Small gyms and serious home lifters keep asking us for one adjustable weight bench that does flat, incline and decline pressing, seated work and sit-ups. Please design it. The back needs six or more positions: dead flat, nearly upright (75 degrees or more) and a real decline, ideally 20 degrees below level. The seat should tip up at least 15 degrees so people don't slide off. It also has to hold the lifter by the ankles for decline work, against a pull of 500 N, and that part must come off for pressing. All adjusting is done by one person without tools.

Lifter and bar together can reach 400 kg. Flat, the top of the pad must sit 420 to 450 mm off the floor, as the powerlifting rules have it, with a back pad about 300 mm wide under the shoulder blades. Our customers are short of space, so keep it within 700 mm wide and 1,800 mm long. I'd like it at 40 kg or less, and one person should be able to move it alone with no more than 250 N at the hand. It lives indoors, gets sweated on and wiped down daily, and stands on floors that are never quite flat.

We'd sell about 2,000 a year as a mid-priced product, so cost matters, but a wobbly bench would come straight back. We're a tube and sheet-metal welding shop. There's money for simple moulds but none for press tools or castings, and final assembly is done with hand tools.

# The design

**What 400 kg does to a hinged back**

400 kg is 3,924 N; I size for 4,450 N. The worst case is the back lying flat, because whatever props it then works at its shallowest angle. The back pad is about 960 mm long and its middle lies 504 mm from the hinge, so the prop must hold 4,450 × 0.504 = 2,240 Nm. The second case is a lifter sitting right over the hinge, which bends the frame most. The third is the ankle pull, sized at 600 N, which tries to lift the seat.

**Propping the back: a strut in a ladder**

One option is a drilled sector plate by the hinge with a spring pin. At a 150 mm radius the pin would see 15 kN, which it could take. But a pin that drops in easily needs about 1 mm of play, and that becomes 6 or 7 mm at the head of the pad. The user would also have to hold the back up while pulling the knob.

I choose a strut with a cross rod that drops into two notched plates. The load seats the rod, so there is no rattle, and raising the back is just lifting it: the rod rides up the ramp of the next tooth and falls into the notch beyond. Lowering it means holding the back up with one hand and swinging the strut clear with the other.

Six notches at 115.5 mm pitch give 85.5, 67.5, 53, 39.5, 24 and 0 degrees. Flat, the strut's lever about the hinge is 152 mm, so it carries 2,240 / 0.152 = 14.8 kN. A 50 x 25 x 2.5 tube, 490.5 mm between axes, sees under 50 MPa and is too stocky to buckle. The rod is 25 mm S355 bar. Each ladder takes 7.4 kN over 5 mm of plate, or 59 MPa of bearing. The tooth faces lean 20 degrees forward of square to the spine, which stands them upright, so the strut's push, down and rearward, cannot lift the rod out. The ladders are chromed S355, since a rod dragged over paint would soon strip it; the rod's own powder coat will wear bright there.

The same load pushes the hinge with about 13 kN. A 12 mm bolt at the strut's pivot would bend at about 590 MPa, against 640 for class 8.8, which leaves too little. I use ground 16 mm pins in 42CrMo4 at both pivots, in PTFE-lined bushes. They bend at about 250 MPa at the strut and 330 MPa at the hinge, where the load acts further out, against a yield of at least 650. The hinge ears are 5 mm S355, with a 25 mm radius in the inside corner that this thrust opens.

**Holding the seat down as well as up**

A second ladder would be the obvious match for the seat, but an open notch only takes push. With the ankles pulling up 600 N, 543 mm ahead of the hinge, the seat's support sees 600 × 543 / 152 = 2.1 kN of tension. So the seat gets a telescopic post with a bought 10 mm pull pin, giving 0, 10 and 20 degrees. Flat, the post stands on a welded floor and carries 6.3 kN there with the full load at the seat's middle. At 10 degrees the pin takes about 4.1 kN in shear, or 52 MPa.

The ankle rollers sit on a 50 x 50 tube bent through 45 degrees. It slides into a 60 x 60 socket under the seat and is held by a second pull pin. At the socket's mouth the 600 N makes 166 Nm, about 24 MPa.

**Three points on the floor**

Four feet rock on an uneven floor, and a wide front foot sits where the lifter's own feet go. I use one plate in front, 146 mm wide, and a crossbar behind. At the middle of the back pad the tipping line is still about 210 mm from the centre, against 149 mm for the pad's edge. At the front of the seat it is only about 80 mm out, so on the plate alone, sitting on a front corner could tip the bench. A 50 x 20 tube therefore lies across the plate, as wide as the seat at 392 mm, with both ends held 3 mm off the floor. The bench keeps its three points, and an end touches down before it can tip over; it costs about 1 kg and some foot room. With 2,000 N on one end, a very heavy lifter's whole weight, the tube sees 2,000 × 0.123 = 246 Nm where it leaves the plate, or about 130 MPa in S235. The 5 mm plate, simply widened, would bend at about 550 MPa. The tube is welded to the plate and to the two ears that hold the seat's post.

A single spine of 50 x 70 x 2.5 tube joins them, mitred to a raked leg of the same tube. With 4,450 N over the hinge, the front foot carries 3.3 kN at 315 mm from the mitre: 1,040 Nm, or about 115 MPa in S235. Two wheels behind the crossbar hang 8 mm above the floor and touch down only when the front is lifted by a handle on the centre line.

**The decline**

At 20 degrees below level the back lies parallel to the spine. The ladder teeth would then stand up into the foam, and the pad's underside would be lower than the top of the crossbar. Lowering the spine isn't open to me, with the flat height fixed and the crossbar already 7 mm off the floor. I stop at 15 degrees. The strut is swung out of the way and two rubber bumpers come down on the saddle that holds the crossbar, at about 1.25 kN each against 2 kN allowed. The two 50 x 20 back rails bend at about 145 MPa. The first two teeth of each ladder stand in slots in the backboard.

**Making 2,000 a year**

Tubes are sawn and drilled in jigs; ears, arms, ladders and flats are laser cut, nearly all from 3 or 5 mm plate, with 8 mm for the back's hinge arms. The saddle and rear feet are simple press-brake bends. The frames are MIG welded in fixtures and powder coated before any plastic goes in, and the bush seats are reamed in line after welding. The post's PA6 liner is the one injection moulding, so it has draft and no undercuts. The pads are 15 mm routed plywood, moulded foam and sewn vinyl leathercloth, stapled underneath. Pull pins, bushes, wheels, bumpers, plugs, the socket's sleeve and all fasteners are bought.

Assembly runs from the floor up: crossbar into saddle, ladders on to spine, post on to leg, seat on to post. Then the strut and the back frame go in and the two pins are pushed through. The rollers and their arm come last, with the pull pin that holds them.

**Against the brief**

- Back positions: met, with seven, including flat and 85.5 degrees.
- Decline of 20 degrees: missed, at 15. Going lower needs a new frame; would 15 do for you?
- Seat tilt: met, 20 degrees.
- 400 kg: to be tested. The most stressed spot is the inside corner of the back's hinge arms. With the full load placed as in a bench press I estimate about 350 MPa there. S355 yields at 355, which is too little with a bar over someone's chest, so these arms are cut from S700MC, which gives 700 / 350 = 2. Their welds start 20 mm beyond the corner and don't soften it. Of the sums above, the back rails in decline are the tightest, at 235 / 145 = 1.6. Put the first bench through the trade's static overload test, but not as drawn. It commonly asks for 2.5 times the load, or 9.8 kN, at which the rails would reach 145 × 9.8 / 4.45 = 320 MPa, the arms' corners 770, the hinge pin 730 and the spine's mitre 250, all past the yields I count on, and the bumpers 2.75 kN each against 2 kN allowed. Stronger rails, hinge pin, mitre and bumpers and a wider corner radius have to be worked out first.
- Ankle pull of 500 N: met on the sums above, at 600 N; the pin bears on the post's wall at 2,100 / (10 × 2.5) = 84 MPa, against 355 for S355. The arm comes off.
- Flat height: met, 441.5 mm.
- Back pad width: met, 298 mm under the shoulder blades; it tapers towards the head.
- Width: met, 632 mm.
- Length: met, about 1,580 mm flat and 1,630 mm with the seat tipped up.
- 40 kg: missed. I aimed at 36.2 kg, but the pieces add up to an estimated 40 to 43 kg, depending on the foam; weigh the first one. The ladders, boards and crossbar weigh about 9 kg, so a fifth off their thickness would save 1.8 kg, if they stay strong enough, which has still to be worked out. The heaviest estimate still ends near 41 kg: is that light enough?
- Moving it: to be tested; I estimate about 210 N at the handle.
- Adjusting alone without tools: to be tested with users, watching for fingers between rod and teeth.
- Uneven floors: to be tested. The narrow front plate can rock far less than a wide pair of feet, at the price of leaning about 1.5 degrees, until an end of the front tube touches down, if someone sits on a front corner of the seat. A hump of over 3 mm under one end would make the tube itself rock; test that too.
- Sweat and daily wiping: not shown. Where the rod wears bright it is bare steel and can rust, so it needs a finish that survives the rubbing, still to be chosen.
- Shop limits: met, with no press tools or castings; final assembly is screws, staples and small press fits, which hand tools can do.
- Cost: not costed; that must be done before release.

I accept some compromises. The gap between the flat pads is 49.5 mm at its narrowest and wider at the top, because the seat's rear edge is bevelled to clear the upright back. With the seat at 20 degrees, the cushions still squeeze together briefly as the rod passes the first tooth. In decline the back cushion's corner just touches the hinge ears; that stays open, and the corner must be cut back if the first bench shows chafing. The post's foot bolt stands about 10 mm out of its nut, so that its plain shank fills both bushes. Laser-cut edges must be broken before coating.

The model that follows has neither the deeper decline nor the thinner ladders, boards and crossbar. Both wait for your answers; its release waits for them and for the strengthening, rod finish and costing named above.

design.py (build123d, millimetres) builds the pieces and their assembly, and ends with product, the parts list, where each made piece names the folder of its shop programs. Its other words: bodies: what moves as one, the first standing still; joins: how the copies of a body hold; joints: a tree, each at 0 in the pose drawn; stops: copies that meet at the end of a range; loops: pins that close a linkage; followers: pushed along until they touch; order: each copy with the way it comes from, and how far; show: about six seconds of the product at work; seat: steadied by a rider; in_place: wound, tied or threaded where it sits; carries: the load of its use; yearly: how many are made in a year; spec: the ratings, loads, sizes and flows of such a product. Part 1 of 2:

FILE: design.py
"""Flat, incline and decline weight bench with a ladder backrest, a pull-pin seat and leg rollers."""
from functools import cache
from math import acos, asin, atan2, cos, degrees, hypot, radians, sin, tan

from build123d import *


# Stock. Tubes are (depth in the side view, width across the bench).
WALL, CORNER, PLATE, SHEET = 2.5, 5, 5, 3
MAIN, SQUARE, STRUT, INNER = (50, 70), (50, 50), (25, 50), (40, 40)
RAIL, SOCKET = (50, 20), (60, 60)
BAR, INCH = 25, 25.4  # sleeves and catch rod
SPACER_D, SPACER_WALL, SPACER_HOLE = 5 / 8 * INCH, 1.5, 16.5  # in the crossbar
BUSH, FLANGE = (12, 18, 20), 3  # the post's flanged sintered bushes: bore, outside, length
PIVOT_HOLE, BOLT_HOLE, PAD_HOLE, VENT = 12.5, 13, 10, 6
WASHER, SMALL_WASHER, SIDE_PLAY = 2.5, 1.6, 0.5  # ISO 7089 M12 and M8
NUT_SPACER = (25, 13, 10)  # outside, bore, length: covers the spare thread of the post's top bolt, whose plain shank fills both bushes
PLUG_HEAD, PLUG_DEEP = 5, 17  # ribbed tube plugs

# Hinge and strut pivot: ground pins with M12 ends, on which steel-backed PTFE bushes turn
HINGE_BORE, HINGE_D, HINGE_SEAT, HINGE_FLANGE, EAR_HOLE = 16, 15.95, 18, 1, 25.3  # the bushes' seats are H7
HINGE_THREAD, HINGE_THREAD_L, HINGE_LAND, HINGE_RELIEF, HINGE_LEAD = 12, 19, 1.5, (9.4, 3), 0.5  # the land centres the washer
SET_SCREW, SET_SCREW_AT = (6, 5), 60  # near the sleeve's end, as the flat backrest bends its middle

# Frame. The hinge lies at y = 0; places on the spine and the pads count from it.
HINGE_Z, SPINE_ANGLE, SPINE_DROP, LEG_ANGLE, LEG_Y = 402, 20, 60, 50, -283
FRONT_FOOT, FRONT_FOOT_Y = (140, 146), -318
FRONT_BAR_L, FRONT_BAR_Y, FRONT_GAP, BAR_END = 382, -342.8, 3, (48, 21)  # the bar lies against the post's ears; its ends hang clear of the floor
EAR_R, POST_EAR, POST_PIVOT = 19, (46, 57), (14, 51)  # the pivot: along and off the leg's axis
EAR_THROAT, EAR_THROAT_R = (17, -42), 25  # the flat backrest's thrust opens this inside corner, which is swept wide
HINGE_EAR = [(-26, -32), (-52, -86), (-7, -131), (3, -119), (54, -116), (62, -115), (76, -72), EAR_THROAT, (17, -18), (EAR_R, -6)]
CROSS_Y, CROSS_Z, CROSS_L, CROSS_SLOPE = 880, 32, 492, 60
SADDLE_L, SADDLE_LEG, SADDLE_R, SADDLE_BOLT, SADDLE_PLAY = 164, 54, 3, 62, 0.5
FOOT_W, FOOT_TIP, FOOT_H, FOOT_R = 88, 316, 70, 6
WHEEL_D, WHEEL_W, WHEEL_X, WHEEL_OUT, WHEEL_Z = 62, 22, 170, 37, 39
LUG_H, LUG_TIP, LUG_GAP, LUG_HOLE = 34, 14, 26, 8.5
HANDLE_WALL, HANDLE_SPAN, HANDLE_Y, HANDLE_Z, HANDLE_ROOT = 1.5, 120, -460, 72, (-362, -323)  # centred ahead of the front foot

# Ladder, along the spine
LADDER_FROM, LADDER_TO, LADDER_FLOOR, LADDER_FRONT = 207, 892, -30, -36
NOTCHES, NOTCH_1, NOTCH_PITCH, NOTCH_USED = 6, 258.5, 115.5, 4
TOOTH_H, TOOTH_R, TOOTH_HOOK, TOOTH_RAMP, ROOT_R = 41, 11, 20, 48, 12.8
LADDER_BOLTS = [237 + 306 * k for k in range(3)]

# Back frame and strut
RAIL_X, RAIL_FROM, RAIL_TO = 70, 47, 950
CRUSH_D, CRUSH_FROM = 22, 56
STRUT_PIVOT, STRUT_L, ROD_L = (362, -45), 490.5, 102
COPE = 7.5  # the strut's ends stop so far from the bars' axes
BACK_ARM_L, BACK_ARM_TOP, BACK_ARM_BOTTOM, BACK_ARM_T = 130, -34, -77, 8
PAD_PLATE, PAD_SCREW, BACK_PLATES = (30, 216), 96, (140, 440, 740)
HEAD_PLATE, HEAD_SCREW, HEAD_PLATE_AT = (30, 170), 42, 880

# In decline two bumpers stand on the saddle, and the first two teeth of each ladder stand in slots of the board.
DECLINE, TOOTH_SLOT, SLOTTED_TEETH = -15, (50, 16), 2
BUMPER_D, BUMPER_H, BUMPER_STUD, BUMPER_X, BUMPER_Y = 50, 40, (10, 28), 32, 872

# Seat frame and post
SEAT_ARM_L, SEAT_ARM_TOP, SEAT_ARM_BOTTOM, SEAT_ARM_R = 136, -25, -84, 16
SEAT_TUBE_Y, SEAT_SCREW, ACCESS_HOLE, SEAT_PLATE_Y = -105, 50, 22, -238
POST_TOP, CHEEK_FRONT, CHEEK_REAR = (-235, -167), -262, -190
SEAT_ANGLES, SEAT_RANGE = (0, 10, 20), (0, 20.3)  # flat, the post stands on its floor, level with the hole; at the top the pin carries
OUTER_L, PIN_AT = 177, 128
FLOOR, GLIDE, SEAM_GAP = 44.7, 44.2, 10  # the glide and the liner clear the tube's least bore and pass its weld seam
STOP_AT, STOP_THREAD, SLOT_W, SLOT_SPARE, STOP_BOSS, COLLAR_GAP = 164, 8, 9, 3, (16, 8), 24
COLLAR, COLLAR_H, LINER_TOP, DRAFT = 55, 30, 2, 0.5
LINER_L = 30  # the guide runs on two diameters past the stop screw

# Pull pin, from the post's side face
PIN_D, PIN_IN, PIN_STROKE, PIN_HOLE, LOCK_HOLE = 10, 13, 11, 10.2, 11
BOSS_D, BOSS_L = 26, 9
BARREL_D, BARREL_L, BARREL_THREAD, BARREL_PITCH, HEX, HEX_L = 16, 41, 11, 1.5, 17, 20
KNOB_D, KNOB_H, KNOB_RIM, GRIP_D, GRIP_H, GRIP_BORE, KNOB_SEAT, FLUTES = 40, 35, 2.5, 30, 29, 23, 21, 8

# Roller arm
ARM_END, ARM_SLOPE, ARM_IN, ARM_R, ARM_BEND, ARM_OUT, AXLE_BACK = (-125, -113), 4, 258, 150, 45, 120, 31
SOCKET_L, SOCKET_END, ARM_PIN_AT, ARM_SLEEVE_L, ARM_SLEEVE_BORE = 143, 58, 28, 100, 50.6
AXLE_D, AXLE_WALL, AXLE_HOLE = INCH, 2.6, 25.5
BUNG_D, BUNG_L, BUNG_SUNK, BUNG_THREAD = 20, 15, 2, 10
ROLLER_D, ROLLER_L, ROLLER_EDGE, ROLLER_MOUTH, PLEATS, PLEAT_DEPTH = 96, 200, 15, 40, 18, 3.5
DISC_D, DISC_HOLE = 63, 10.5

# Pads: x runs along the bench from the hinge, z = 0 is the board's underside
PAD_T, PAD_UNDER, COVER, BOARD, WRAP, STAPLE_PITCH, STAPLE_SLANT = 63.5, -23, 1, 15, 20, 50, 30
BACK_PLAN = [(22.5, 135, 42), (190, 149, 1200), (720, 149, 900), (973, 110, 48), (989, 0, 350)]  # x, half width, radius
SEAT_PLAN = [(-420, 196, 0), (-299, 196, 80), (-52, 103, 40), (0, 20, 0)]
SEAT_BEVEL, SEAT_BEVEL_R = 42, 16  # the rear edge leans away from the upright backrest
SEAT_REAR, NOSE_X, NOSE_R, SEAT_BOARD_FRONT, SEAT_WRAP_FRONT = -27, -352, 55, -370, -262
BACK_TOP_EDGE, EDGE, SEAM_DROP, SEAM_R = 13, {"back": 7, "seat": 14}, {"back": 12, "seat": 16}, 0.8
TEE_HOLE, TEE_SEAT, TEE_T = 10, 23, 1.5  # tee nut M8 x 11


def side(y, z, angle=0):
    """A place in the side view: x along the angle, y square to it, z across the bench."""
    return Plane((0, y, z), x_dir=(0, cos(radians(angle)), sin(radians(angle))), z_dir=(1, 0, 0)).location


FLIP, END = Rot(180, 0, 0), Rot(0, 90, 0) * Rot(0, 0, 90)  # END: z along a tube, x along its depth


def both(place, x):
    """Two places x to each side, facing outward."""
    return [place * Pos(0, 0, x), place * FLIP * Pos(0, 0, x)]


def pair(place, x, thickness=PLATE):
    """Two places for plates whose inner faces lie x to each side."""
    return [place * Pos(0, 0, x), place * Pos(0, 0, -x - thickness)]


def polar(length, angle):
    return Vector(length, 0).rotate(Axis.Z, angle)


def notch(k):
    """The catch rod's centre in notch k, on the spine."""
    return Vector(NOTCH_1 + (k - 1) * NOTCH_PITCH, LADDER_FLOOR + BAR / 2)


def back_angle(rod):
    """The backrest's slope with the rod at a place on the spine; the notches give 85.5, 67.5, 53, 39.5, 24 and 0 degrees."""
    a, s = hypot(*STRUT_PIVOT), rod.length
    return degrees(acos((a * a + s * s - STRUT_L**2) / (2 * a * s)) + asin(rod.Y / s) - asin(STRUT_PIVOT[1] / a)) - SPINE_ANGLE


def strut_angle(rod):
    """The strut's slope against the backrest."""
    span = rod.rotate(Axis.Z, -SPINE_ANGLE - back_angle(rod)) - Vector(STRUT_PIVOT)
    return degrees(atan2(span.Y, span.X))


def post_span(seat_angle):
    return (side(0, HINGE_Z, -seat_angle) * Pos(POST_TOP)).position - POST_FOOT


def post_angle(seat_angle):
    return degrees(atan2(post_span(seat_angle).Z, post_span(seat_angle).Y))


def crown(k):
    """The centre of tooth k's round tip, on the spine."""
    hook, y = radians(TOOTH_HOOK), LADDER_FLOOR + TOOTH_H - TOOTH_R
    return Vector(notch(k).X + (ROOT_R + TOOTH_R) / cos(hook) - (y - LADDER_FLOOR - ROOT_R) * tan(hook), y)


BACK_ANGLE, STRUT_ANGLE = back_angle(notch(NOTCH_USED)), strut_angle(notch(NOTCH_USED))
ON_SPINE, ON_LEG = side(0, HINGE_Z, -SPINE_ANGLE), side(LEG_Y, PLATE, LEG_ANGLE)
ON_BACK, ON_SEAT = side(0, HINGE_Z, BACK_ANGLE), side(0, HINGE_Z)
POST_FOOT = (ON_LEG * Pos(POST_PIVOT)).position
ON_POST = side(POST_FOOT.Y, POST_FOOT.Z, post_angle(0))
ON_STRUT = ON_BACK * Pos(STRUT_PIVOT) * Rot(0, 0, STRUT_ANGLE)
ON_ARM = ON_SEAT * Pos(ARM_END) * Rot(0, 0, ARM_SLOPE)
ARM_KNEE = Pos(-ARM_IN, -ARM_R) * Rot(0, 0, ARM_BEND) * Pos(0, ARM_R)  # where the bend ends
ON_AXLE = ON_ARM * ARM_KNEE * Pos(AXLE_BACK - ARM_OUT, 0)
PINS = [ON_POST * Pos(PIN_AT, 0, SQUARE[1] / 2), ON_ARM * Rot(180, 0, 0) * Pos(-ARM_PIN_AT, 0, SOCKET[1] / 2)]
ON_BUMPERS = ON_BACK * side(0, HINGE_Z, DECLINE).inverse() * Pos(0, BUMPER_Y, CROSS_Z + MAIN[0] / 2 + SHEET + BUMPER_H)  # level in decline
BACK_PAD, SEAT_PAD = (on * Pos(0, PAD_UNDER) * Rot(-90, 0, 0) for on in (ON_BACK, ON_SEAT))

MITRE = (LEG_ANGLE + SPINE_ANGLE) / 2
LEG_L = (-SPINE_DROP - (ON_SPINE.inverse() * ON_LEG).position.Y) / sin(radians(2 * MITRE))
SPINE_FROM = (ON_SPINE.inverse() * ON_LEG * Pos(LEG_L, 0)).position.X
SADDLE_IN = MAIN[1] / 2 + SADDLE_PLAY
SPINE_L = (CROSS_Y - SADDLE_IN - SHEET) / cos(radians(SPINE_ANGLE)) + SPINE_DROP * tan(radians(SPINE_ANGLE)) - SPINE_FROM
POST_L = post_span(0).length
POST_STEPS, POST_TRAVEL = ([post_span(a).length - POST_L for a in angles] for angles in (SEAT_ANGLES, SEAT_RANGE))
SLOT_FROM, SLOT_TO = STOP_AT - POST_TRAVEL[1] + (SLOT_W - STOP_THREAD) / 2, STOP_AT + SLOT_SPARE
INNER_FROM = BAR / 2 + PLATE + PLUG_HEAD
FRAME_X, RAIL_OUT, CHEEK_X = MAIN[1] / 2, RAIL_X + RAIL[1] / 2, SOCKET[1] / 2
SEAT_ARM_X = RAIL_OUT - HINGE_FLANGE - SIDE_PLAY - PLATE
HINGE_X = RAIL_OUT + BACK_ARM_T + SIDE_PLAY  # the hinge pin's shoulders
SLEEVES = {name: 2 * (x - SIDE_PLAY) for name, x in (("hinge", SEAT_ARM_X - HINGE_FLANGE), ("strut", CRUSH_FROM - HINGE_FLANGE), ("foot", FRAME_X - FLANGE), ("top", CHEEK_X - FLANGE))}
RAIL_Y = PAD_UNDER - PLATE - RAIL[0] / 2
SPINE = (MAIN, 0, SPINE_L, (-MITRE, -SPINE_ANGLE), [(x - SPINE_FROM, 0, BOLT_HOLE) for x in LADDER_BOLTS])
CROSSBAR = (MAIN, -CROSS_L / 2, CROSS_L / 2, (90 - CROSS_SLOPE, CROSS_SLOPE - 90), [(s * SADDLE_BOLT, 0, BOLT_HOLE) for s in (1, -1)])
BACK_RAIL = (RAIL, RAIL_FROM, RAIL_TO, (0, 0), [(STRUT_PIVOT[0], STRUT_PIVOT[1] - RAIL_Y, CRUSH_D)])
AXLE_L = SQUARE[1] + 2 * ROLLER_L
TOOTH_SLOTS = [(round(crown(k + 1).X), s * (FRAME_X + PLATE / 2)) for k in range(SLOTTED_TEETH) for s in (1, -1)]
BACK_SCREWS = [(x, s * y) for x, y in [*[(x, PAD_SCREW) for x in BACK_PLATES], (HEAD_PLATE_AT, HEAD_SCREW)] for s in (1, -1)]
SEAT_SCREWS = [(x, s * y) for x, y in ((SEAT_PLATE_Y, PAD_SCREW), (SEAT_TUBE_Y, SEAT_SCREW)) for s in (1, -1)]
UP, DOWN = (Align.CENTER, Align.CENTER, Align.MIN), (Align.CENTER, Align.CENTER, Align.MAX)


def section(size):
    with BuildSketch() as ring:
        RectangleRounded(*size, CORNER)
        RectangleRounded(size[0] - 2 * WALL, size[1] - 2 * WALL, CORNER - WALL, mode=Mode.SUBTRACT)
    return ring.sketch


def tube(size, start, end, mitres=(0, 0), holes=()):
    """A sawn tube along x; holes (x, y, diameter) go across it."""
    a, b = (size[0] * tan(radians(m)) for m in mitres)
    with BuildPart() as piece:
        with BuildSketch(Plane.YZ.offset(start - size[0])):
            add(section(size))
        extrude(amount=end - start + 2 * size[0])
        with BuildSketch():
            Polygon((start - a, -size[0]), (end - b, -size[0]), (end + b, size[0]), (start + a, size[0]), align=None)
        extrude(amount=size[1], both=True, mode=Mode.INTERSECT)
        for x, y, d in holes:
            with Locations((x, y)):
                Cylinder(d / 2, 2 * size[1], mode=Mode.SUBTRACT)
    return piece.part


def outline(corners):
    """A face from corners (x, y, radius)."""
    with BuildSketch() as shape:
        Polygon(*[c[:2] for c in corners], align=None)
        for x, y, r in corners:
            if r:
                fillet(shape.vertices().sort_by_distance((x, y, 0))[0], r)
    return shape.sketch


def plate(shape, holes=(), thickness=PLATE):
    """A cut plate on z = 0 with holes (x, y, diameter)."""
    with BuildPart() as piece:
        with BuildSketch():
            add(shape)
            for x, y, d in holes:
                with Locations((x, y)):
                    Circle(d / 2, mode=Mode.SUBTRACT)
        extrude(amount=thickness)
    return piece.part


def ring(outside, bore, length, align=UP):
    with BuildPart() as piece:
        Cylinder(outside / 2, length, align=align)
        Cylinder(bore / 2, length, align=align, mode=Mode.SUBTRACT)
    return piece.part


# Frame
def make_spine():
    return tube(*SPINE)


def make_leg():
    return tube(MAIN, 0, LEG_L, (LEG_ANGLE - 90, MITRE))


def make_front_foot():
    return plate(RectangleRounded(*FRONT_FOOT, 5))


def make_front_bar():  # lies across the front foot, as wide as the seat
    return tube(RAIL, -FRONT_BAR_L / 2, FRONT_BAR_L / 2)


def make_bar_end():  # closes the front bar and touches down before the bench can tip over
    return plate(Pos(0, FRONT_GAP + BAR_END[1] / 2 - PLATE - RAIL[1] / 2) * RectangleRounded(*BAR_END, 3), [(0, 0, VENT)])


def make_hinge_ear():
    r = EAR_R
    return plate(outline([(-r, r, r - 1), *[(*p, EAR_THROAT_R if p == EAR_THROAT else 3) for p in HINGE_EAR], (r, r, r - 1)]), [(0, 0, EAR_HOLE)])


def make_post_ear():
    return plate(Pos(0, EAR_R + 2 - POST_EAR[1] / 2) * RectangleRounded(*POST_EAR, 3), [(0, 0, PIVOT_HOLE)])


def make_sleeve(name):
    return ring(BAR, HINGE_SEAT if name == "strut" else BUSH[1], SLEEVES[name], Align.CENTER)


def make_hinge_sleeve():
    with BuildPart() as sleeve:
        add(ring(BAR, HINGE_BORE, SLEEVES["hinge"], Align.CENTER))
        with Locations(Plane.YZ * Pos(0, SET_SCREW_AT)):
            Cylinder(SET_SCREW[0] / 2, BAR, align=UP, mode=Mode.SUBTRACT)  # M6: a set screw keeps the pin from turning
    return sleeve.part


def make_hinge_pin():  # its nuts clamp on the shoulders
    with BuildPart() as pin:
        Cylinder(HINGE_D / 2, 2 * HINGE_X)
        chamfer(pin.edges().filter_by(GeomType.CIRCLE), HINGE_LEAD)
        Cylinder(HINGE_THREAD / 2, 2 * (HINGE_X + HINGE_THREAD_L))
        chamfer(pin.edges().group_by(Axis.Z)[0] + pin.edges().group_by(Axis.Z)[-1], 1)
        with Locations(both(Pos(), HINGE_X + HINGE_LAND)):
            add(ring(HINGE_D, *HINGE_RELIEF), mode=Mode.SUBTRACT)
    return pin.part


def make_handle():
    return ring(BAR, BAR - 2 * HANDLE_WALL, HANDLE_SPAN, Align.CENTER)


def make_handle_lug():  # rises from the front bar and closes the handle's end, where a hole vents it
    (toe, heel), base, r = (y - HANDLE_Y for y in HANDLE_ROOT), PLATE + RAIL[1] - HANDLE_Z, EAR_R - 2
    tip = [Vector(-r, s * r).rotate(Axis.Z, degrees(atan2(base, (toe + heel) / 2))) for s in (1, -1)]
    return plate(outline([(toe, base, 0), (heel, base, 0), (heel, base + SHEET, 2), *[(p.X, p.Y, r - 2) for p in tip]]), [(0, 0, VENT)], SHEET)


def make_saddle():
    """A bent U, its web's inner face on z = 0 and its legs rising."""
    with BuildPart() as saddle:
        with BuildSketch(Plane.XZ):
            with Locations((0, SADDLE_LEG)):
                RectangleRounded(2 * (SADDLE_IN + SHEET), 2 * (SADDLE_LEG + SHEET), 2 * SHEET)
                RectangleRounded(2 * SADDLE_IN, 2 * SADDLE_LEG, SHEET, mode=Mode.SUBTRACT)
        extrude(amount=SADDLE_L / 2, both=True)
        split(bisect_by=Plane.XY.offset(SADDLE_LEG), keep=Keep.BOTTOM)
        fillet(saddle.edges().filter_by(Axis.X).group_by(Axis.Z)[-1], SADDLE_R)
        with Locations(Plane.YZ * Pos(0, MAIN[0] / 2)):
            with GridLocations(2 * SADDLE_BOLT, 0, 2, 1):
                Hole(BOLT_HOLE / 2)
    return saddle.part


def make_crossbar():
    with BuildPart() as crossbar:
        add(tube(*CROSSBAR))
        with GridLocations(2 * SADDLE_BOLT, 0, 2, 1):
            Cylinder(SPACER_HOLE / 2, MAIN[1], align=DOWN, mode=Mode.SUBTRACT)
    return crossbar.part


def make_frame_tube():  # drops in through the crossbar's rear wall and keeps the bolt from crushing it
    return ring(SPACER_D, SPACER_D - 2 * SPACER_WALL, MAIN[1] - WALL, DOWN)


FOOT_HEEL = CROSS_L / 2 + (CROSS_Z - SHEET) / tan(radians(CROSS_SLOPE)) + SHEET / sin(radians(CROSS_SLOPE))
FOOT_TAB, FOOT_SLOPE = FOOT_TIP - FOOT_HEEL, (FOOT_H - SHEET) / sin(radians(CROSS_SLOPE))


def make_rear_foot():
    """Closes the crossbar's end and runs out flat on the floor; the origin is where its upper faces meet."""
    top, under = polar(FOOT_SLOPE, 180 - CROSS_SLOPE), polar(SHEET, 270 - CROSS_SLOPE)
    heel = -SHEET * tan(radians(CROSS_SLOPE / 2))
    with BuildPart() as foot:
        with BuildSketch():
            add(outline([(0, 0, SHEET), (top.X, top.Y, 0), (top.X + under.X, top.Y + under.Y, 0), (heel, -SHEET, 2 * SHEET), (FOOT_TAB, -SHEET, 0), (FOOT_TAB, 0, 0)]))
        extrude(amount=FOOT_W / 2, both=True)
        fillet([e for e in foot.edges().filter_by(GeomType.LINE) if abs(e.length - SHEET) < 0.01], FOOT_R)
    return foot.part


def make_wheel_lug():
    half = LUG_H / 2
    return plate(outline([(-WHEEL_OUT, half, 0), (-WHEEL_OUT, -half, 0), (LUG_TIP, -half, 12), (LUG_TIP, half, 12)]), [(0, 0, LUG_HOLE)], SHEET)

def make_ladder():
    bottom, ramp = -SPINE_DROP - MAIN[0] / 2, radians(TOOTH_RAMP)
    lift = Vector(0, ROOT_R - BAR / 2)  # the root fits the rod closely, to spread its load
    corners = [(LADDER_TO, bottom, 5), (LADDER_FROM, bottom, 5), (LADDER_FROM, LADDER_FRONT, 8)]
    with BuildSketch() as shape:
        add(outline([*corners, (notch(1).X - BAR, LADDER_FLOOR, 0), (LADDER_TO, LADDER_FLOOR, 0)]))
        for k in range(1, NOTCHES + 1):
            seat, tip = notch(k), crown(k)
            back = tip + polar(TOOTH_R, 90 - TOOTH_RAMP)
            with BuildLine():
                root = CenterArc(seat + lift, ROOT_R, -90, 90 + TOOTH_HOOK)
                cap = CenterArc(tip, TOOTH_R, 180 + TOOTH_HOOK, -90 - TOOTH_HOOK - TOOTH_RAMP)
                Line(root @ 1, cap @ 0)
                Polyline(back, (back.X + (back.Y - LADDER_FLOOR) / tan(ramp), LADDER_FLOOR), root @ 0)
            make_face()
        with Locations((LADDER_TO, 0)):
            Rectangle(NOTCH_PITCH, -2 * bottom, align=(Align.MIN, Align.CENTER), mode=Mode.SUBTRACT)
        fillet([v for v in shape.vertices() if abs(v.Y - LADDER_FLOOR) < 0.01 and min(abs(v.X - notch(k).X + 50) for k in range(2, NOTCHES + 1)) < 20], 5)
        fillet(shape.vertices().group_by(Axis.X)[-1].sort_by(Axis.Y)[-1], 8)
    return plate(shape.sketch, [(x, -SPINE_DROP, BOLT_HOLE) for x in LADDER_BOLTS])


# Back frame and strut
def make_rail():
    return tube(*BACK_RAIL)


def make_crush_tube():  # carries the strut's pin through a rail and stands out on both sides for its welds
    return ring(CRUSH_D, HINGE_BORE, HINGE_X - CRUSH_FROM)


def elbow(reach, top, bottom, knee, r, thickness, hole):
    """A hinge arm: down from the hinge, then along under the pad."""
    x = r if reach > 0 else -r
    return plate(outline([(-x, r, r - 1), (-x, bottom, knee), (reach, bottom, 5), (reach, top, 5), (x, top, 8), (x, r, r - 1)]), [(0, 0, hole)], thickness)


def make_back_arm(hole=HINGE_SEAT):
    return elbow(BACK_ARM_L, BACK_ARM_TOP, BACK_ARM_BOTTOM, 25, EAR_R, BACK_ARM_T, hole)


def make_pad_plate():
    return plate(RectangleRounded(*PAD_PLATE, 8), [(0, s * PAD_SCREW, PAD_HOLE) for s in (1, -1)])


def make_head_plate():
    return plate(RectangleRounded(*HEAD_PLATE, 8), [(0, s * HEAD_SCREW, PAD_HOLE) for s in (1, -1)])


def make_bumper_bar(tapped=True):  # between the rails, with two M10 holes
    return plate(RectangleRounded(2 * RAIL_X - RAIL[1], BUMPER_D, 1), [(s * BUMPER_X, 0, BUMPER_STUD[0]) for s in (1, -1) if tapped])

def make_strut():
    with BuildPart() as strut:
        add(tube(STRUT, COPE, STRUT_L - COPE, holes=[(0, 0, BAR), (STRUT_L, 0, BAR)]))
        with Locations(Plane.ZX * Pos(0, 2 * BAR)):
            Cylinder(VENT / 2, STRUT[0], align=UP, mode=Mode.SUBTRACT)  # vent
    return strut.part


def make_catch_rod():
    with BuildPart() as rod:
        Cylinder(BAR / 2, ROD_L)
        chamfer(rod.edges().filter_by(GeomType.CIRCLE), 1)
    return rod.part


# Seat frame and post
def make_seat_arm(hole=HINGE_SEAT):
    return elbow(-SEAT_ARM_L, SEAT_ARM_TOP, SEAT_ARM_BOTTOM, 15, SEAT_ARM_R, PLATE, hole)


def make_seat_tube():
    with BuildPart() as cross:
        add(tube(SQUARE, -SEAT_ARM_X, SEAT_ARM_X))
        with GridLocations(2 * SEAT_SCREW, 0, 2, 1):
            Hole(PAD_HOLE / 2)
            Cylinder(ACCESS_HOLE / 2, SQUARE[1], align=DOWN, mode=Mode.SUBTRACT)  # lets a socket spanner in
    return cross.part


def make_cheek():  # carries the pad plate, the socket and the post's pivot
    top, rear, (x, y) = PAD_UNDER - PLATE, SEAT_TUBE_Y - SQUARE[0] / 2, POST_TOP
    return plate(outline([(rear, top, 1), (CHEEK_FRONT, top, 3), (CHEEK_FRONT, y + 30, 20), (x - 14, y - 17, 14), (x + 14, y - 17, 14),
                          (CHEEK_REAR, y + 35, 20), (CHEEK_REAR, y + 80, 20), (rear, PAD_UNDER - SQUARE[0] + CORNER, 1)]), [(x, y, PIVOT_HOLE)])


def make_socket():
    with BuildPart() as socket:
        add(tube(SOCKET, -SOCKET_L, PLUG_HEAD))
        with Locations((-ARM_PIN_AT, 0)):
            Cylinder(PIN_HOLE / 2, SOCKET[1], align=DOWN, mode=Mode.SUBTRACT)
    return socket.part


def make_socket_end():  # stops the roller arm with its hole at the pin
    return plate(RectangleRounded(SOCKET_END, SOCKET_END, CORNER), [(0, 0, VENT)], SHEET)


def make_post_floor():  # lies on the foot sleeve inside the outer post and carries the flat seat
    with BuildSketch() as shape:
        RectangleRounded(FLOOR, FLOOR, CORNER - 1)
        with Locations((FLOOR / 2, 0)):
            Circle(SEAM_GAP / 2, mode=Mode.SUBTRACT)  # passes the seam and drains the tube
    return plate(shape.sketch)


def make_outer_post():
    with BuildPart() as post:
        add(tube(SQUARE, 0, OUTER_L, holes=[(0, 0, BAR)]))
        with Locations((PIN_AT, 0)):
            Cylinder(PIN_HOLE / 2, SQUARE[1], align=UP, mode=Mode.SUBTRACT)
        with Locations(Plane.XZ * Pos(STOP_AT, 0)):
            Cylinder(STOP_THREAD / 2, SQUARE[0], align=UP, mode=Mode.SUBTRACT)  # M8 for the stop screw
    return post.part


def make_stop_boss():  # tapped M8 together with the post's wall
    return ring(STOP_BOSS[0], STOP_THREAD, STOP_BOSS[1])


def make_inner_post():
    with BuildPart() as post:
        add(tube(INNER, INNER_FROM, POST_L, holes=[(POST_L, 0, BAR)]))
        with Locations([(PIN_AT - step, 0) for step in POST_STEPS]):
            Cylinder(LOCK_HOLE / 2, INNER[1], align=UP, mode=Mode.SUBTRACT)
        with BuildSketch(Plane.XZ):
            with Locations(((SLOT_FROM + SLOT_TO) / 2, 0)):
                SlotCenterToCenter(SLOT_TO - SLOT_FROM, SLOT_W)  # ends the travel at the top
        extrude(amount=INNER[0], mode=Mode.SUBTRACT)
    return post.part


def liner_gaps():  # the collar passes the stop boss and its weld, the guide the tube's seam
    with BuildPart() as gaps:
        with BuildSketch(Plane.XY.offset(-COLLAR_H)):
            with Locations((0, -COLLAR / 2)):
                Rectangle(COLLAR_GAP + 1, COLLAR - SQUARE[0] + 1)
            with Locations(((INNER[0] + GLIDE) / 4, 0)):
                Rectangle(2 * WALL, SEAM_GAP)
        extrude(amount=COLLAR_H, taper=DRAFT)
    return gaps.part


def make_liner(drilled=True):
    """Sits on the outer post's end (z = 0): a collar outside, a guide inside."""
    with BuildPart() as liner:
        with BuildSketch(Plane.XY.offset(LINER_TOP)):
            RectangleRounded(COLLAR, COLLAR, CORNER + 2)
        extrude(amount=-COLLAR_H - LINER_TOP, taper=-DRAFT)
        with BuildSketch():
            RectangleRounded(SQUARE[0] + 0.8, SQUARE[0] + 0.8, CORNER)
        extrude(amount=-COLLAR_H, taper=-DRAFT, mode=Mode.SUBTRACT)
        with BuildSketch():
            RectangleRounded(GLIDE, GLIDE, CORNER - 1)
        extrude(amount=-LINER_L, taper=DRAFT)
        with BuildSketch(Plane.XY.offset(-LINER_L)):
            RectangleRounded(INNER[0] + 0.6, INNER[0] + 0.6, CORNER - 1)
        extrude(amount=LINER_L + LINER_TOP, taper=-DRAFT, mode=Mode.SUBTRACT)
        add(liner_gaps(), mode=Mode.SUBTRACT)
        if drilled:
            with Locations(Plane.XZ * Pos(0, STOP_AT - OUTER_L)):
                Cylinder(SLOT_W / 2, COLLAR, align=UP, mode=Mode.SUBTRACT)  # the stop screw keeps the liner on
    return liner.part


def make_boss():
    with BuildPart() as boss:
        add(ring(BOSS_D, BARREL_D, BOSS_L))  # M16 x 1.5
        chamfer(boss.edges().group_by(Axis.Z)[-1].sort_by(SortBy.RADIUS)[-1], 1)
    return boss.part


# Leg hold
def make_roller_arm():
    with BuildPart() as arm:
        with BuildLine():
            straight = Line((0, 0), (-ARM_IN, 0))
            bend = JernArc(straight @ 1, straight % 1, ARM_R, ARM_BEND)
            Line(bend @ 1, bend @ 1 + (bend % 1) * ARM_OUT)
        with BuildSketch(Plane.YZ):
            add(section(SQUARE))
        sweep()
        with Locations((-ARM_PIN_AT, 0)):
            Cylinder(LOCK_HOLE / 2, SQUARE[1], align=DOWN, mode=Mode.SUBTRACT)
        with Locations(ARM_KNEE * Pos(AXLE_BACK - ARM_OUT, 0)):
            Hole(AXLE_HOLE / 2)
    return arm.part


def make_axle():
    return ring(AXLE_D, AXLE_D - 2 * AXLE_WALL, AXLE_L, Align.CENTER)


def make_axle_bung():  # M10
    return ring(BUNG_D, BUNG_THREAD, BUNG_L, DOWN)


def make_end_disc():
    return plate(Circle(DISC_D / 2), [(0, 0, DISC_HOLE)], SHEET)


def roller(inset):
    """The sleeve's shape, set in by inset, with its gathered ends and its seam."""
    r, half = ROLLER_D / 2, ROLLER_L / 2
    crease = Pos(r - ROLLER_EDGE, 0, half - ROLLER_EDGE) * Rot(0, 35, 0) * Pos(0, 0, ROLLER_EDGE - PLEAT_DEPTH) * Rot(45, 0, 12) * Pos(0, -inset, -inset)
    with BuildPart() as body:
        Cylinder(r - inset, ROLLER_L - 2 * inset)
        fillet(body.edges().filter_by(GeomType.CIRCLE), ROLLER_EDGE - inset)
        with Locations([Rot(end, 0, 0) * Rot(0, 0, 360 * k / PLEATS) * crease for end in (0, 180) for k in range(PLEATS)]):
            Box(40, 8, 8, align=(Align.CENTER, Align.MIN, Align.MIN), mode=Mode.SUBTRACT)
        with Locations((0, r)):
            Hole(SEAM_R + inset)
    return body.part


def make_roller_foam():
    with BuildPart() as foam:
        Cylinder(ROLLER_D / 2 - COVER, ROLLER_L - 2 * COVER)
        fillet(foam.edges().filter_by(GeomType.CIRCLE), ROLLER_EDGE + 3 * PLEAT_DEPTH)
        Hole(AXLE_D / 2)
    return foam.part


def make_roller_cover():
    with BuildPart() as cover:
        add(roller(0))
        add(roller(COVER), mode=Mode.SUBTRACT)
        Hole(ROLLER_MOUTH / 2)
    return cover.part


# Pads
def set_in(shape, inset):
    return offset(shape, -inset, mode=Mode.PRIVATE) if inset else shape


@cache
def plan(name):
    half = BACK_PLAN if name == "back" else SEAT_PLAN
    return outline([(x, -y, r) for x, y, r in half if y] + half[::-1])


@cache
def seat_profile():
    top, r = PAD_T - COVER, EDGE["seat"] + 2
    heel = SEAT_REAR - r + r / tan(radians(45 - SEAT_BEVEL / 2))
    with BuildSketch() as shape:
        add(outline([(NOSE_X, -COVER, 0), (heel, -COVER, r), (heel - PAD_T * tan(radians(SEAT_BEVEL)), top, SEAT_BEVEL_R), (NOSE_X, top, 0)]))
        with Locations((NOSE_X, top - NOSE_R)):
            Circle(NOSE_R)
        fillet(shape.vertices().sort_by_distance((NOSE_X + NOSE_R, -COVER, 0))[0], 25)
    return shape.sketch


@cache
def pad(name, inset):
    """The cushion's shape, set in by inset."""
    with BuildPart() as body:
        if name == "back":
            with BuildSketch(Plane.XY.offset(inset - COVER)):
                add(set_in(plan(name), inset))
            extrude(amount=PAD_T - 2 * inset)
            fillet(body.edges().group_by(Axis.Z)[-1], BACK_TOP_EDGE - inset)
            fillet(body.edges().group_by(Axis.Z)[0], EDGE[name] - inset)
        else:
            with BuildSketch():
                add(set_in(plan(name), inset))
            extrude(amount=2 * PAD_T, both=True)
            with BuildSketch(Plane.XZ):
                add(set_in(seat_profile(), inset))
            extrude(amount=250, both=True, mode=Mode.INTERSECT)
            across = [f for f in body.faces() if abs(f.normal_at().Y) < 1e-6]
            fillet([e for e in body.edges() if sum(e in f.edges() for f in across) == 1], EDGE[name] - inset)
    return body.part


def seams(name):
    """Where the top panel is sewn to the sides."""
    top = PAD_T - COVER - SEAM_DROP[name]
    if name == "back":
        return [Pos(0, 0, top) * plan(name).wire()]
    (knee, side_y, r), (tail, tail_y, _), bottom = *SEAT_PLAN[1:3], top - 2 * (NOSE_R - SEAM_DROP[name])
    with BuildLine() as seam:
        FilletPolyline((tail, tail_y, top), (knee, side_y, top), (NOSE_X, side_y, top), radius=r)
        TangentArc((NOSE_X, side_y, top), (NOSE_X, side_y, bottom), tangent=(-1, 0, 0))
        Line((NOSE_X, side_y, bottom), (knee, side_y, bottom))
        mirror(about=Plane.XZ)
    return Wire.combine(seam.edges())


def sewn(name, inset):
    with BuildPart() as body:
        add(pad(name, inset))
        for path in seams(name):
            with BuildSketch(Plane(path @ 0, z_dir=path % 0)):
                Circle(SEAM_R + inset)
            sweep(path=path, mode=Mode.SUBTRACT)
    return body.part


def board_shape(name, inset=0, front=SEAT_BOARD_FRONT):
    with BuildSketch() as shape:
        add(set_in(plan(name), EDGE[name] + 1 + inset))
        if name == "seat":
            with Locations((front, 0)):
                Rectangle(SEAT_REAR - EDGE[name] - 3 - inset - front, 500, align=(Align.MIN, Align.CENTER), mode=Mode.INTERSECT)
            fillet(shape.vertices().group_by(Axis.X)[0], 12)
    return shape.sketch


def window(name, wrap=WRAP):
    """The bare middle of the board, which the cover's edge surrounds."""
    return board_shape(name, wrap, SEAT_WRAP_FRONT - WRAP + wrap)


def make_board(name):
    with BuildPart() as board:
        with BuildSketch():
            add(board_shape(name))
            if name == "back":
                with Locations(TOOTH_SLOTS):
                    SlotOverall(*TOOTH_SLOT, mode=Mode.SUBTRACT)
        extrude(amount=BOARD)
        with Locations([(x, y, BOARD) for x, y in (BACK_SCREWS if name == "back" else SEAT_SCREWS)]):
            CounterBoreHole(TEE_HOLE / 2, TEE_SEAT / 2, TEE_T)
    return board.part


def make_foam(name):
    with BuildPart() as foam:
        add(pad(name, COVER))
        if name == "seat":
            split(bisect_by=Plane.XY.offset(0.1))
        with BuildSketch():
            add(board_shape(name))
        extrude(amount=BOARD, mode=Mode.SUBTRACT)
    return foam.part


def make_nose_foam():  # fills the seat's rolled nose under the board
    with BuildPart() as foam:
        add(pad("seat", COVER))
        with Locations((NOSE_X + NOSE_R + 2, 0, 0)):
            Box(3 * NOSE_R, 500, NOSE_R, align=(Align.MAX, Align.CENTER, Align.MAX), mode=Mode.INTERSECT)
    return foam.part


@cache
def make_cover(name):
    with BuildPart() as cover:
        add(sewn(name, 0))
        add(sewn(name, COVER), mode=Mode.SUBTRACT)
        with BuildSketch():
            add(window(name))
        extrude(amount=2 * COVER, both=True, mode=Mode.SUBTRACT)
    return cover.part


def make_seat_cover(mode=Mode.SUBTRACT):  # the panel under the nose is sewn on
    with BuildPart() as cover:
        add(make_cover("seat"))
        with Locations((SEAT_WRAP_FRONT - WRAP / 2, 0, -COVER)):
            Box(3 * NOSE_R, 500, NOSE_R, align=(Align.MAX, Align.CENTER, Align.MAX), mode=mode)
    return cover.part


def make_nose_cover():
    return make_seat_cover(Mode.INTERSECT)


def staple_places(name):
    row = window(name, WRAP / 2).wire()
    count = round(row.length / STAPLE_PITCH)
    return [Plane(row @ (k / count) - Vector(0, 0, COVER), x_dir=row % (k / count), z_dir=(0, 0, -1)).location * Rot(0, 0, STAPLE_SLANT) for k in range(count)]


# Bought parts. Sizes of ISO 4014, 4017 and 7040: across flats, head, nut body, nut over all
HEXAGONS = {8: (13, 5.3, 6.8, 9.2), 12: (18, 7.5, 10.8, 14.4)}


def hexagon(flats, height):
    with BuildPart() as head:
        Cylinder(flats * 0.58, height, align=UP)
        chamfer(head.edges().filter_by(GeomType.CIRCLE), flats * 0.07)
        with BuildSketch():
            RegularPolygon(flats / 2, 6, major_radius=False)
        extrude(amount=height, mode=Mode.INTERSECT)
    return head.part


@cache
def make_bolt(d, length):
    with BuildPart() as bolt:
        Cylinder(d / 2, length, align=DOWN)
        chamfer(bolt.edges().sort_by(Axis.Z)[0], 0.6)
        add(hexagon(*HEXAGONS[d][:2]))
    return bolt.part


def make_nut(d):
    flats, _, body, height = HEXAGONS[d]
    with BuildPart() as nut:
        Cylinder(flats * 0.47, height, align=UP)
        fillet(nut.edges().sort_by(Axis.Z)[-1], 1.2)
        add(hexagon(flats, body))
        Hole(d / 2)
    return nut.part


def make_button_screw(d, length):  # ISO 7380
    head, height = 1.75 * d, 0.55 * d
    with BuildPart() as screw:
        Cylinder(head / 2, height, align=UP)
        fillet(screw.edges().sort_by(Axis.Z)[-1], 0.85 * height)
        Cylinder(d / 2, length, align=DOWN)
        with BuildSketch(Plane.XY.offset(height)):
            RegularPolygon(round(0.62 * d) / 2, 6, major_radius=False)
        extrude(amount=-0.6 * height, mode=Mode.SUBTRACT)
    return screw.part


def make_bush(bore, outside, length):  # sold to s7, which is 0.01 to 0.05 tight in the reamed H7 sleeve; drawn as fitted
    with BuildPart() as bush:
        Cylinder(outside / 2 + FLANGE, FLANGE, align=UP)
        Cylinder(outside / 2, length - FLANGE, align=DOWN)
        Hole(bore / 2 + 0.03)
    return bush.part


def make_lined_bush(depth):  # sold oversize; it takes its size from the reamed H7 seat and is drawn as fitted
    with BuildPart() as bush:
        Cylinder(HINGE_SEAT / 2 + 3, HINGE_FLANGE, align=UP)
        Cylinder(HINGE_SEAT / 2, depth, align=DOWN)
        Hole(HINGE_BORE / 2)
    return bush.part


def make_barrel():  # the pull pin's body; its spring and stops are inside
    with BuildPart() as barrel:
        Cylinder(BARREL_D / 2, BARREL_L, align=UP)  # M16 x 1.5 at its mouth
        chamfer(barrel.edges().sort_by(Axis.Z)[0], 1)
        with BuildSketch(Plane.XY.offset(BARREL_L)):
            RegularPolygon(HEX / 2, 6, major_radius=False)  # bared for a spanner when the knob is pulled
        extrude(amount=-HEX_L)
        Hole(PIN_D / 2 + 0.03)
    return barrel.part


def make_plunger():
    """The pull pin's bolt and fluted knob; the origin is the knob's rim."""
    r, bore, lean = GRIP_D / 2, GRIP_BORE / 2, 0.5
    with BuildPart() as plunger:
        with BuildSketch(Plane.XZ):
            with BuildLine():
                wall = Polyline((0, KNOB_H), (0, KNOB_SEAT), (bore, KNOB_SEAT), (bore, 0), (r, 0), (r + lean, GRIP_H), (KNOB_D / 2, GRIP_H), (KNOB_D / 2, GRIP_H + KNOB_RIM))
                TangentArc(wall @ 0, wall @ 1, tangent=(1, 0))
            make_face()
            fillet(vertices().sort_by_distance(Plane.XZ.to_local_coords((KNOB_D / 2, 0, GRIP_H + KNOB_RIM)))[0], 1.5)
        revolve(axis=Axis.Z)
        with PolarLocations(r + 3.7, FLUTES):
            Cone(5, 5 - lean, GRIP_H, align=UP, mode=Mode.SUBTRACT)
        with Locations((0, 0, KNOB_SEAT)):
            Cylinder(PIN_D / 2, BARREL_L + PIN_IN, align=DOWN)
        chamfer(plunger.edges().sort_by(Axis.Z)[0], 1)
    return plunger.part


def make_set_screw(d, length):  # ISO 4026
    with BuildPart() as screw:
        Cylinder(d / 2, length, align=DOWN)
        chamfer(screw.edges().sort_by(Axis.Z)[0], 0.6)
        with BuildSketch():
            RegularPolygon(d / 4, 6, major_radius=False)
        extrude(amount=-2, mode=Mode.SUBTRACT)
    return screw.part


def make_bumper():
    with BuildPart() as bumper:
        with Locations((0, 0, -WALL)):
            Cylinder(BUMPER_D / 2, BUMPER_H - WALL, align=DOWN)
        fillet(bumper.edges().sort_by(Axis.Z)[0], 3)
    return bumper.part


def make_bumper_stud():  # bonded to the bumper
    with BuildPart() as stud:
        Cylinder(BUMPER_D / 2, WALL, align=DOWN)
        Cylinder(BUMPER_STUD[0] / 2, BUMPER_STUD[1], align=UP)
    return stud.part


def make_arm_sleeve():  # lines the socket; its ribs, drawn as crushed, take up the tube's tolerance and straddle its seam
    bore = SOCKET[0] - 2 * WALL
    with BuildPart() as sleeve:
        with BuildSketch():
            RectangleRounded(*SOCKET, CORNER)
        extrude(amount=SHEET)
        with BuildSketch():
            RectangleRounded(bore - 1.4, bore - 1.4, CORNER)
            with PolarLocations(0, 4):
                with GridLocations(0, bore / 2, 1, 2):
                    Rectangle(bore + 0.06, 1.5)
        extrude(amount=-ARM_SLEEVE_L)
        with BuildSketch():
            RectangleRounded(ARM_SLEEVE_BORE, ARM_SLEEVE_BORE, CORNER - 1)
        extrude(amount=ARM_SLEEVE_L, both=True, mode=Mode.SUBTRACT)
        chamfer(sleeve.faces().sort_by(Axis.Z)[-1].inner_wires()[0].edges(), 2)
    return sleeve.part

def make_plug(size, head=None):
    """A tube plug, with its ribs drawn as bent in the tube; with a wider, grooved head it is the inner post's glide."""
    inside = [s - 2 * WALL for s in size]
    with BuildPart() as plug:
        with BuildSketch():
            RectangleRounded(*(head or size), CORNER - 1)
        extrude(amount=PLUG_HEAD)
        fillet(plug.edges().group_by(Axis.Z)[-1], 2)
        if head:
            with PolarLocations(head[0] / 2, 4):
                Box(3, SEAM_GAP, PLUG_HEAD, align=UP, mode=Mode.SUBTRACT)
        with BuildSketch():
            RectangleRounded(inside[0] - 2.4, inside[1] - 2.4, 1.5)
            RectangleRounded(inside[0] - 5.6, inside[1] - 5.6, 0.5, mode=Mode.SUBTRACT)
        extrude(amount=-PLUG_DEEP)
        with BuildSketch(*[Plane.XY.offset(-3.7 * k) for k in (1, 2, 3, 4)]):
            RectangleRounded(inside[0] + 0.06, inside[1] + 0.06, CORNER - WALL)
            Rectangle(inside[0] - 4, inside[1] - 4, mode=Mode.SUBTRACT)
        extrude(amount=0.9)
    return plug.part


def make_wheel():
    with BuildPart() as wheel:
        Cylinder(WHEEL_D / 2, WHEEL_W)
        fillet(wheel.edges().filter_by(GeomType.CIRCLE), 9)
        Cylinder(8, LUG_GAP - 2 * SIDE_PLAY)
        Hole(4.1)
    return wheel.part


def make_tee_nut():  # its 9.8 barrel and four prongs are drawn as one tight barrel
    with BuildPart() as nut:
        Cylinder(11, TEE_T, align=UP)
        Cylinder(TEE_HOLE / 2, 11 - TEE_T, align=DOWN)
        Hole(4)
    return nut.part


def make_staple():
    with BuildPart() as staple:
        with Locations((0, 0, 0.65)):
            Box(12.8, 0.95, 10, align=DOWN)
        Box(11.5, 1, 10, align=DOWN, mode=Mode.SUBTRACT)
    return staple.part


ON_CROSS = Pos(0, CROSS_Y, CROSS_Z) * Rot(90, 0, 0)
ON_WHEELS = [side(CROSS_Y + MAIN[1] / 2 + WHEEL_OUT, WHEEL_Z) * Pos(0, 0, s * WHEEL_X) for s in (1, -1)]
ON_STOP = ON_POST * Pos(STOP_AT, -SQUARE[0] / 2) * Rot(90, 0, 0)
ON_HANDLE, ON_SET_SCREW = side(HANDLE_Y, HANDLE_Z), ON_SPINE * Pos(HINGE_D / 2 + SET_SCREW[1], 0, SET_SCREW_AT) * Rot(0, 90, 0)
PIVOTS = {"foot": ON_POST, "top": ON_POST * Pos(POST_L, 0)}
BUMPERS = [ON_BUMPERS * Pos(s * BUMPER_X, 0) for s in (1, -1)]
# M12 bolts: place (z toward the head), half the grip, length, and the washers under head and nut
# The post's foot bolt stands 10 out of its nut, so that a stock bolt's plain shank fills both bushes
BOLTS = [*[(ON_CROSS * Pos(s * SADDLE_BOLT, 0) * FLIP, SADDLE_IN + SHEET, 100, (WASHER, WASHER)) for s in (1, -1)],
         *[(ON_SPINE * Pos(x, -SPINE_DROP), FRAME_X + PLATE, 100, (WASHER, 0)) for x in LADDER_BOLTS],
         (PIVOTS["foot"] * FLIP, FRAME_X + PLATE, 110, (WASHER, WASHER)), (PIVOTS["top"], CHEEK_X + PLATE, 100, (WASHER, NUT_SPACER[2]))]
WHEEL_BOLT_L = 50

WASHERS = [(k, end) for k, bolt in enumerate(BOLTS) for end in (0, 1) if bolt[3][end]]
SCREWS = [BACK_PAD * Pos(p) for p in BACK_SCREWS] + [SEAT_PAD * Pos(p) for p in SEAT_SCREWS]
SCREW_SEATS = [p * FLIP * Pos(0, 0, under) for p, under in zip(SCREWS, [PLATE] * (len(SCREWS) - 2) + [WALL] * 2)]
STAPLES = {"back": [BACK_PAD * p for p in staple_places("back")], "seat": [SEAT_PAD * p for p in staple_places("seat")]}
ROLLERS = [ON_AXLE * Rot(0, 0, a - ARM_SLOPE - ARM_BEND) * Pos(0, 0, s * (SQUARE[1] + ROLLER_L) / 2) for s, a in ((1, 200), (-1, 5))]


def at(place):
    return [round(v, 3) for v in place.position]


def way(place, *direction):
    return [round(v, 6) for v in (place * Pos(direction)).position - place.position]


def copies(name, *numbers):
    return [f"{name}-{n}" for n in numbers]


if __name__ == "__main__":
    hinge_ear, post_ear, rear_foot, wheel_lug, ladder = make_hinge_ear(), make_post_ear(), make_rear_foot(), make_wheel_lug(), make_ladder()
    rail, back_arm, seat_arm, cheek, pad_plate = make_rail(), make_back_arm(), make_seat_arm(), make_cheek(), make_pad_plate()
    roller_foam, roller_cover, end_disc, disc_screw = make_roller_foam(), make_roller_cover(), make_end_disc(), make_button_screw(10, 20)
    boss, barrel, plunger, hinge_pin, hinge_bush = make_boss(), make_barrel(), make_plunger(), make_hinge_pin(), make_lined_bush(BACK_ARM_T)
    washer, small_washer, nut, small_nut = ring(24, 13, WASHER), ring(16, 8.4, SMALL_WASHER), make_nut(12), make_nut(8)
    bush, rail_plug, wheel, tee_nut, staple = make_bush(*BUSH), make_plug(RAIL), make_wheel(), make_tee_nut(), make_staple()
    assembly = Compound(children=[
        ON_SPINE * Pos(SPINE_FROM, -SPINE_DROP) * make_spine(),  # Spine-1
        ON_LEG * make_leg(),  # Leg-1
        Pos(0, FRONT_FOOT_Y) * Rot(0, 0, 90) * make_front_foot(),  # Front foot-1
        Pos(0, FRONT_BAR_Y, PLATE + RAIL[1] / 2) * make_front_bar(),  # Front bar-1
        *[p * make_bar_end() for p in pair(side(FRONT_BAR_Y, PLATE + RAIL[1] / 2), FRONT_BAR_L / 2)],  # Bar end
        *[p * hinge_ear for p in pair(ON_SEAT, FRAME_X)],  # Hinge ear
        *[p * post_ear for p in pair(ON_LEG * Pos(POST_PIVOT), FRAME_X)],  # Post ear
        ON_SPINE * make_hinge_sleeve(),  # Hinge sleeve-1
        *[p * hinge_pin for p in (ON_SPINE, ON_STRUT)],  # Hinge pin
        ON_SET_SCREW * make_set_screw(*SET_SCREW),  # Set screw-1
        *[p * Pos(0, 0, MAIN[1] / 2) * make_frame_tube() for p, *_ in BOLTS[:2]],  # Frame tube
        ON_HANDLE * make_handle(),  # Handle-1
        *[p * make_handle_lug() for p in pair(ON_HANDLE, HANDLE_SPAN / 2, SHEET)],  # Handle lug
        Pos(0, CROSS_Y, CROSS_Z + MAIN[0] / 2) * Rot(180, 0, 90) * make_saddle(),  # Saddle-1
        ON_CROSS * make_crossbar(),  # Crossbar-1
        *[Pos(0, CROSS_Y, SHEET) * Rot(90, a, 0) * Pos(FOOT_HEEL, 0) * rear_foot for a in (0, 180)],  # Rear foot
        *[p * wheel_lug for w in ON_WHEELS for p in pair(w, LUG_GAP / 2, SHEET)],  # Wheel lug
        *[p * wheel for p in ON_WHEELS],  # Wheel
        *[p * ladder for p in pair(ON_SPINE, FRAME_X)],  # Ladder
        *[ON_BACK * Pos(0, RAIL_Y, s * RAIL_X) * rail for s in (1, -1)],  # Rail
        *[p * make_crush_tube() for p in both(ON_STRUT, CRUSH_FROM)],  # Crush tube
        *[p * back_arm for p in pair(ON_BACK, RAIL_OUT, BACK_ARM_T)],  # Back arm
        *[p * Pos(0, 0, -PLATE) * pad_plate for p in [*[BACK_PAD * Pos(x, 0) for x in BACK_PLATES], SEAT_PAD * Pos(SEAT_PLATE_Y, 0)]],  # Pad plate
        BACK_PAD * Pos(HEAD_PLATE_AT, 0, -PLATE) * make_head_plate(),  # Head plate-1
        ON_BUMPERS * make_bumper_bar(),  # Bumper bar-1
        *[p * make_bumper() for p in BUMPERS],  # Bumper
        *[p * make_bumper_stud() for p in BUMPERS],  # Bumper stud
        *[ON_BACK * Pos(x, RAIL_Y, s * RAIL_X) * Rot(0, a, 0) * END * rail_plug for x, a in ((RAIL_TO, 0), (RAIL_FROM, 180)) for s in (1, -1)],  # Rail plug
        ON_STRUT * make_strut(),  # Strut-1
        ON_STRUT * make_sleeve("strut"),  # Strut sleeve-1
        ON_STRUT * Pos(STRUT_L, 0) * make_catch_rod(),  # Catch rod-1
        *[p * seat_arm for p in pair(ON_SEAT, SEAT_ARM_X)],  # Seat arm
        SEAT_PAD * Pos(SEAT_TUBE_Y, 0, -SQUARE[0] / 2) * Rot(0, 0, 90) * make_seat_tube(),  # Seat tube-1
        *[p * cheek for p in pair(ON_SEAT, CHEEK_X)],  # Cheek
        ON_ARM * make_socket(),  # Socket-1
        ON_ARM * Pos(PLUG_HEAD, 0) * Rot(0, 90, 0) * make_socket_end(),  # Socket end-1
        ON_ARM * Pos(-SOCKET_L, 0) * Rot(0, -90, 0) * make_arm_sleeve(),  # Arm sleeve-1
        ON_POST * make_outer_post(),  # Outer post-1
        ON_POST * Pos(BAR / 2, 0) * Rot(0, 90, 0) * make_post_floor(),  # Post floor-1
        ON_POST * make_sleeve("foot"),  # Foot sleeve-1
        ON_POST * make_inner_post(),  # Inner post-1
        PIVOTS["top"] * make_sleeve("top"),  # Top sleeve-1
        ON_POST * Pos(OUTER_L, 0) * Rot(0, 90, 0) * make_liner(),  # Liner-1
        ON_POST * Pos(INNER_FROM, 0) * Rot(0, -90, 0) * make_plug(INNER, (GLIDE, GLIDE)),  # Glide-1
        ON_STOP * make_stop_boss(),  # Stop boss-1
        ON_STOP * Pos(0, 0, STOP_BOSS[1]) * make_button_screw(STOP_THREAD, 20),  # Stop screw-1
        *[p * boss for p in PINS],  # Boss
        *[p * barrel for p in PINS],  # Barrel
        *[p * Pos(0, 0, BARREL_L - KNOB_SEAT) * plunger for p in PINS],  # Plunger
        ON_ARM * make_roller_arm(),  # Roller arm-1
        *[ON_ARM * p * make_plug(SQUARE) for p in (ARM_KNEE * Pos(-ARM_OUT, 0) * Rot(0, -90, 0), Rot(0, 90, 0))],  # Arm plug
        ON_AXLE * make_axle(),  # Axle-1
        *[p * make_axle_bung() for p in both(ON_AXLE, AXLE_L / 2 - BUNG_SUNK)],  # Axle bung
        *[p * roller_foam for p in ROLLERS],  # Roller foam
        *[p * roller_cover for p in ROLLERS],  # Roller cover
        *[p * end_disc for p in both(ON_AXLE, AXLE_L / 2)],  # End disc
        *[p * disc_screw for p in both(ON_AXLE, AXLE_L / 2 + SHEET)],  # Disc screw
        BACK_PAD * make_board("back"),  # Back board-1
        BACK_PAD * make_foam("back"),  # Back foam-1
        BACK_PAD * make_cover("back"),  # Back cover-1
        SEAT_PAD * make_board("seat"),  # Seat board-1
        SEAT_PAD * make_foam("seat"),  # Seat foam-1
        SEAT_PAD * make_nose_foam(),  # Nose foam-1
        SEAT_PAD * make_seat_cover(),  # Seat cover-1
        SEAT_PAD * make_nose_cover(),  # Nose cover-1
        *[p * staple for p in STAPLES["back"] + STAPLES["seat"]],  # Staple
        *[p * Pos(0, 0, BOARD - TEE_T) * tee_nut for p in SCREWS],  # Tee nut
        *[p * Pos(0, 0, SMALL_WASHER) * make_bolt(8, 20) for p in SCREW_SEATS[:-2]],  # Pad screw
        *[p * Pos(0, 0, SMALL_WASHER) * make_bolt(8, 16) for p in SCREW_SEATS[-2:]],  # Short pad screw
        *[p * small_washer for p in SCREW_SEATS + [w * Pos(0, 0, LUG_GAP / 2 + SHEET) for w in ON_WHEELS]],  # Small washer
        *[p * FLIP * Pos(0, 0, LUG_GAP / 2 + SHEET) * make_bolt(8, WHEEL_BOLT_L) for p in ON_WHEELS],  # Wheel bolt
        *[p * Pos(0, 0, LUG_GAP / 2 + SHEET + SMALL_WASHER) * small_nut for p in ON_WHEELS],  # Wheel nut
        *[p * bush for name, place in PIVOTS.items() for p in both(place, SLEEVES[name] / 2)],  # Bush
        *[p * hinge_bush for p in [q * FLIP for q in both(ON_BACK, RAIL_OUT)] + both(ON_STRUT, SLEEVES["strut"] / 2)],  # Hinge bush
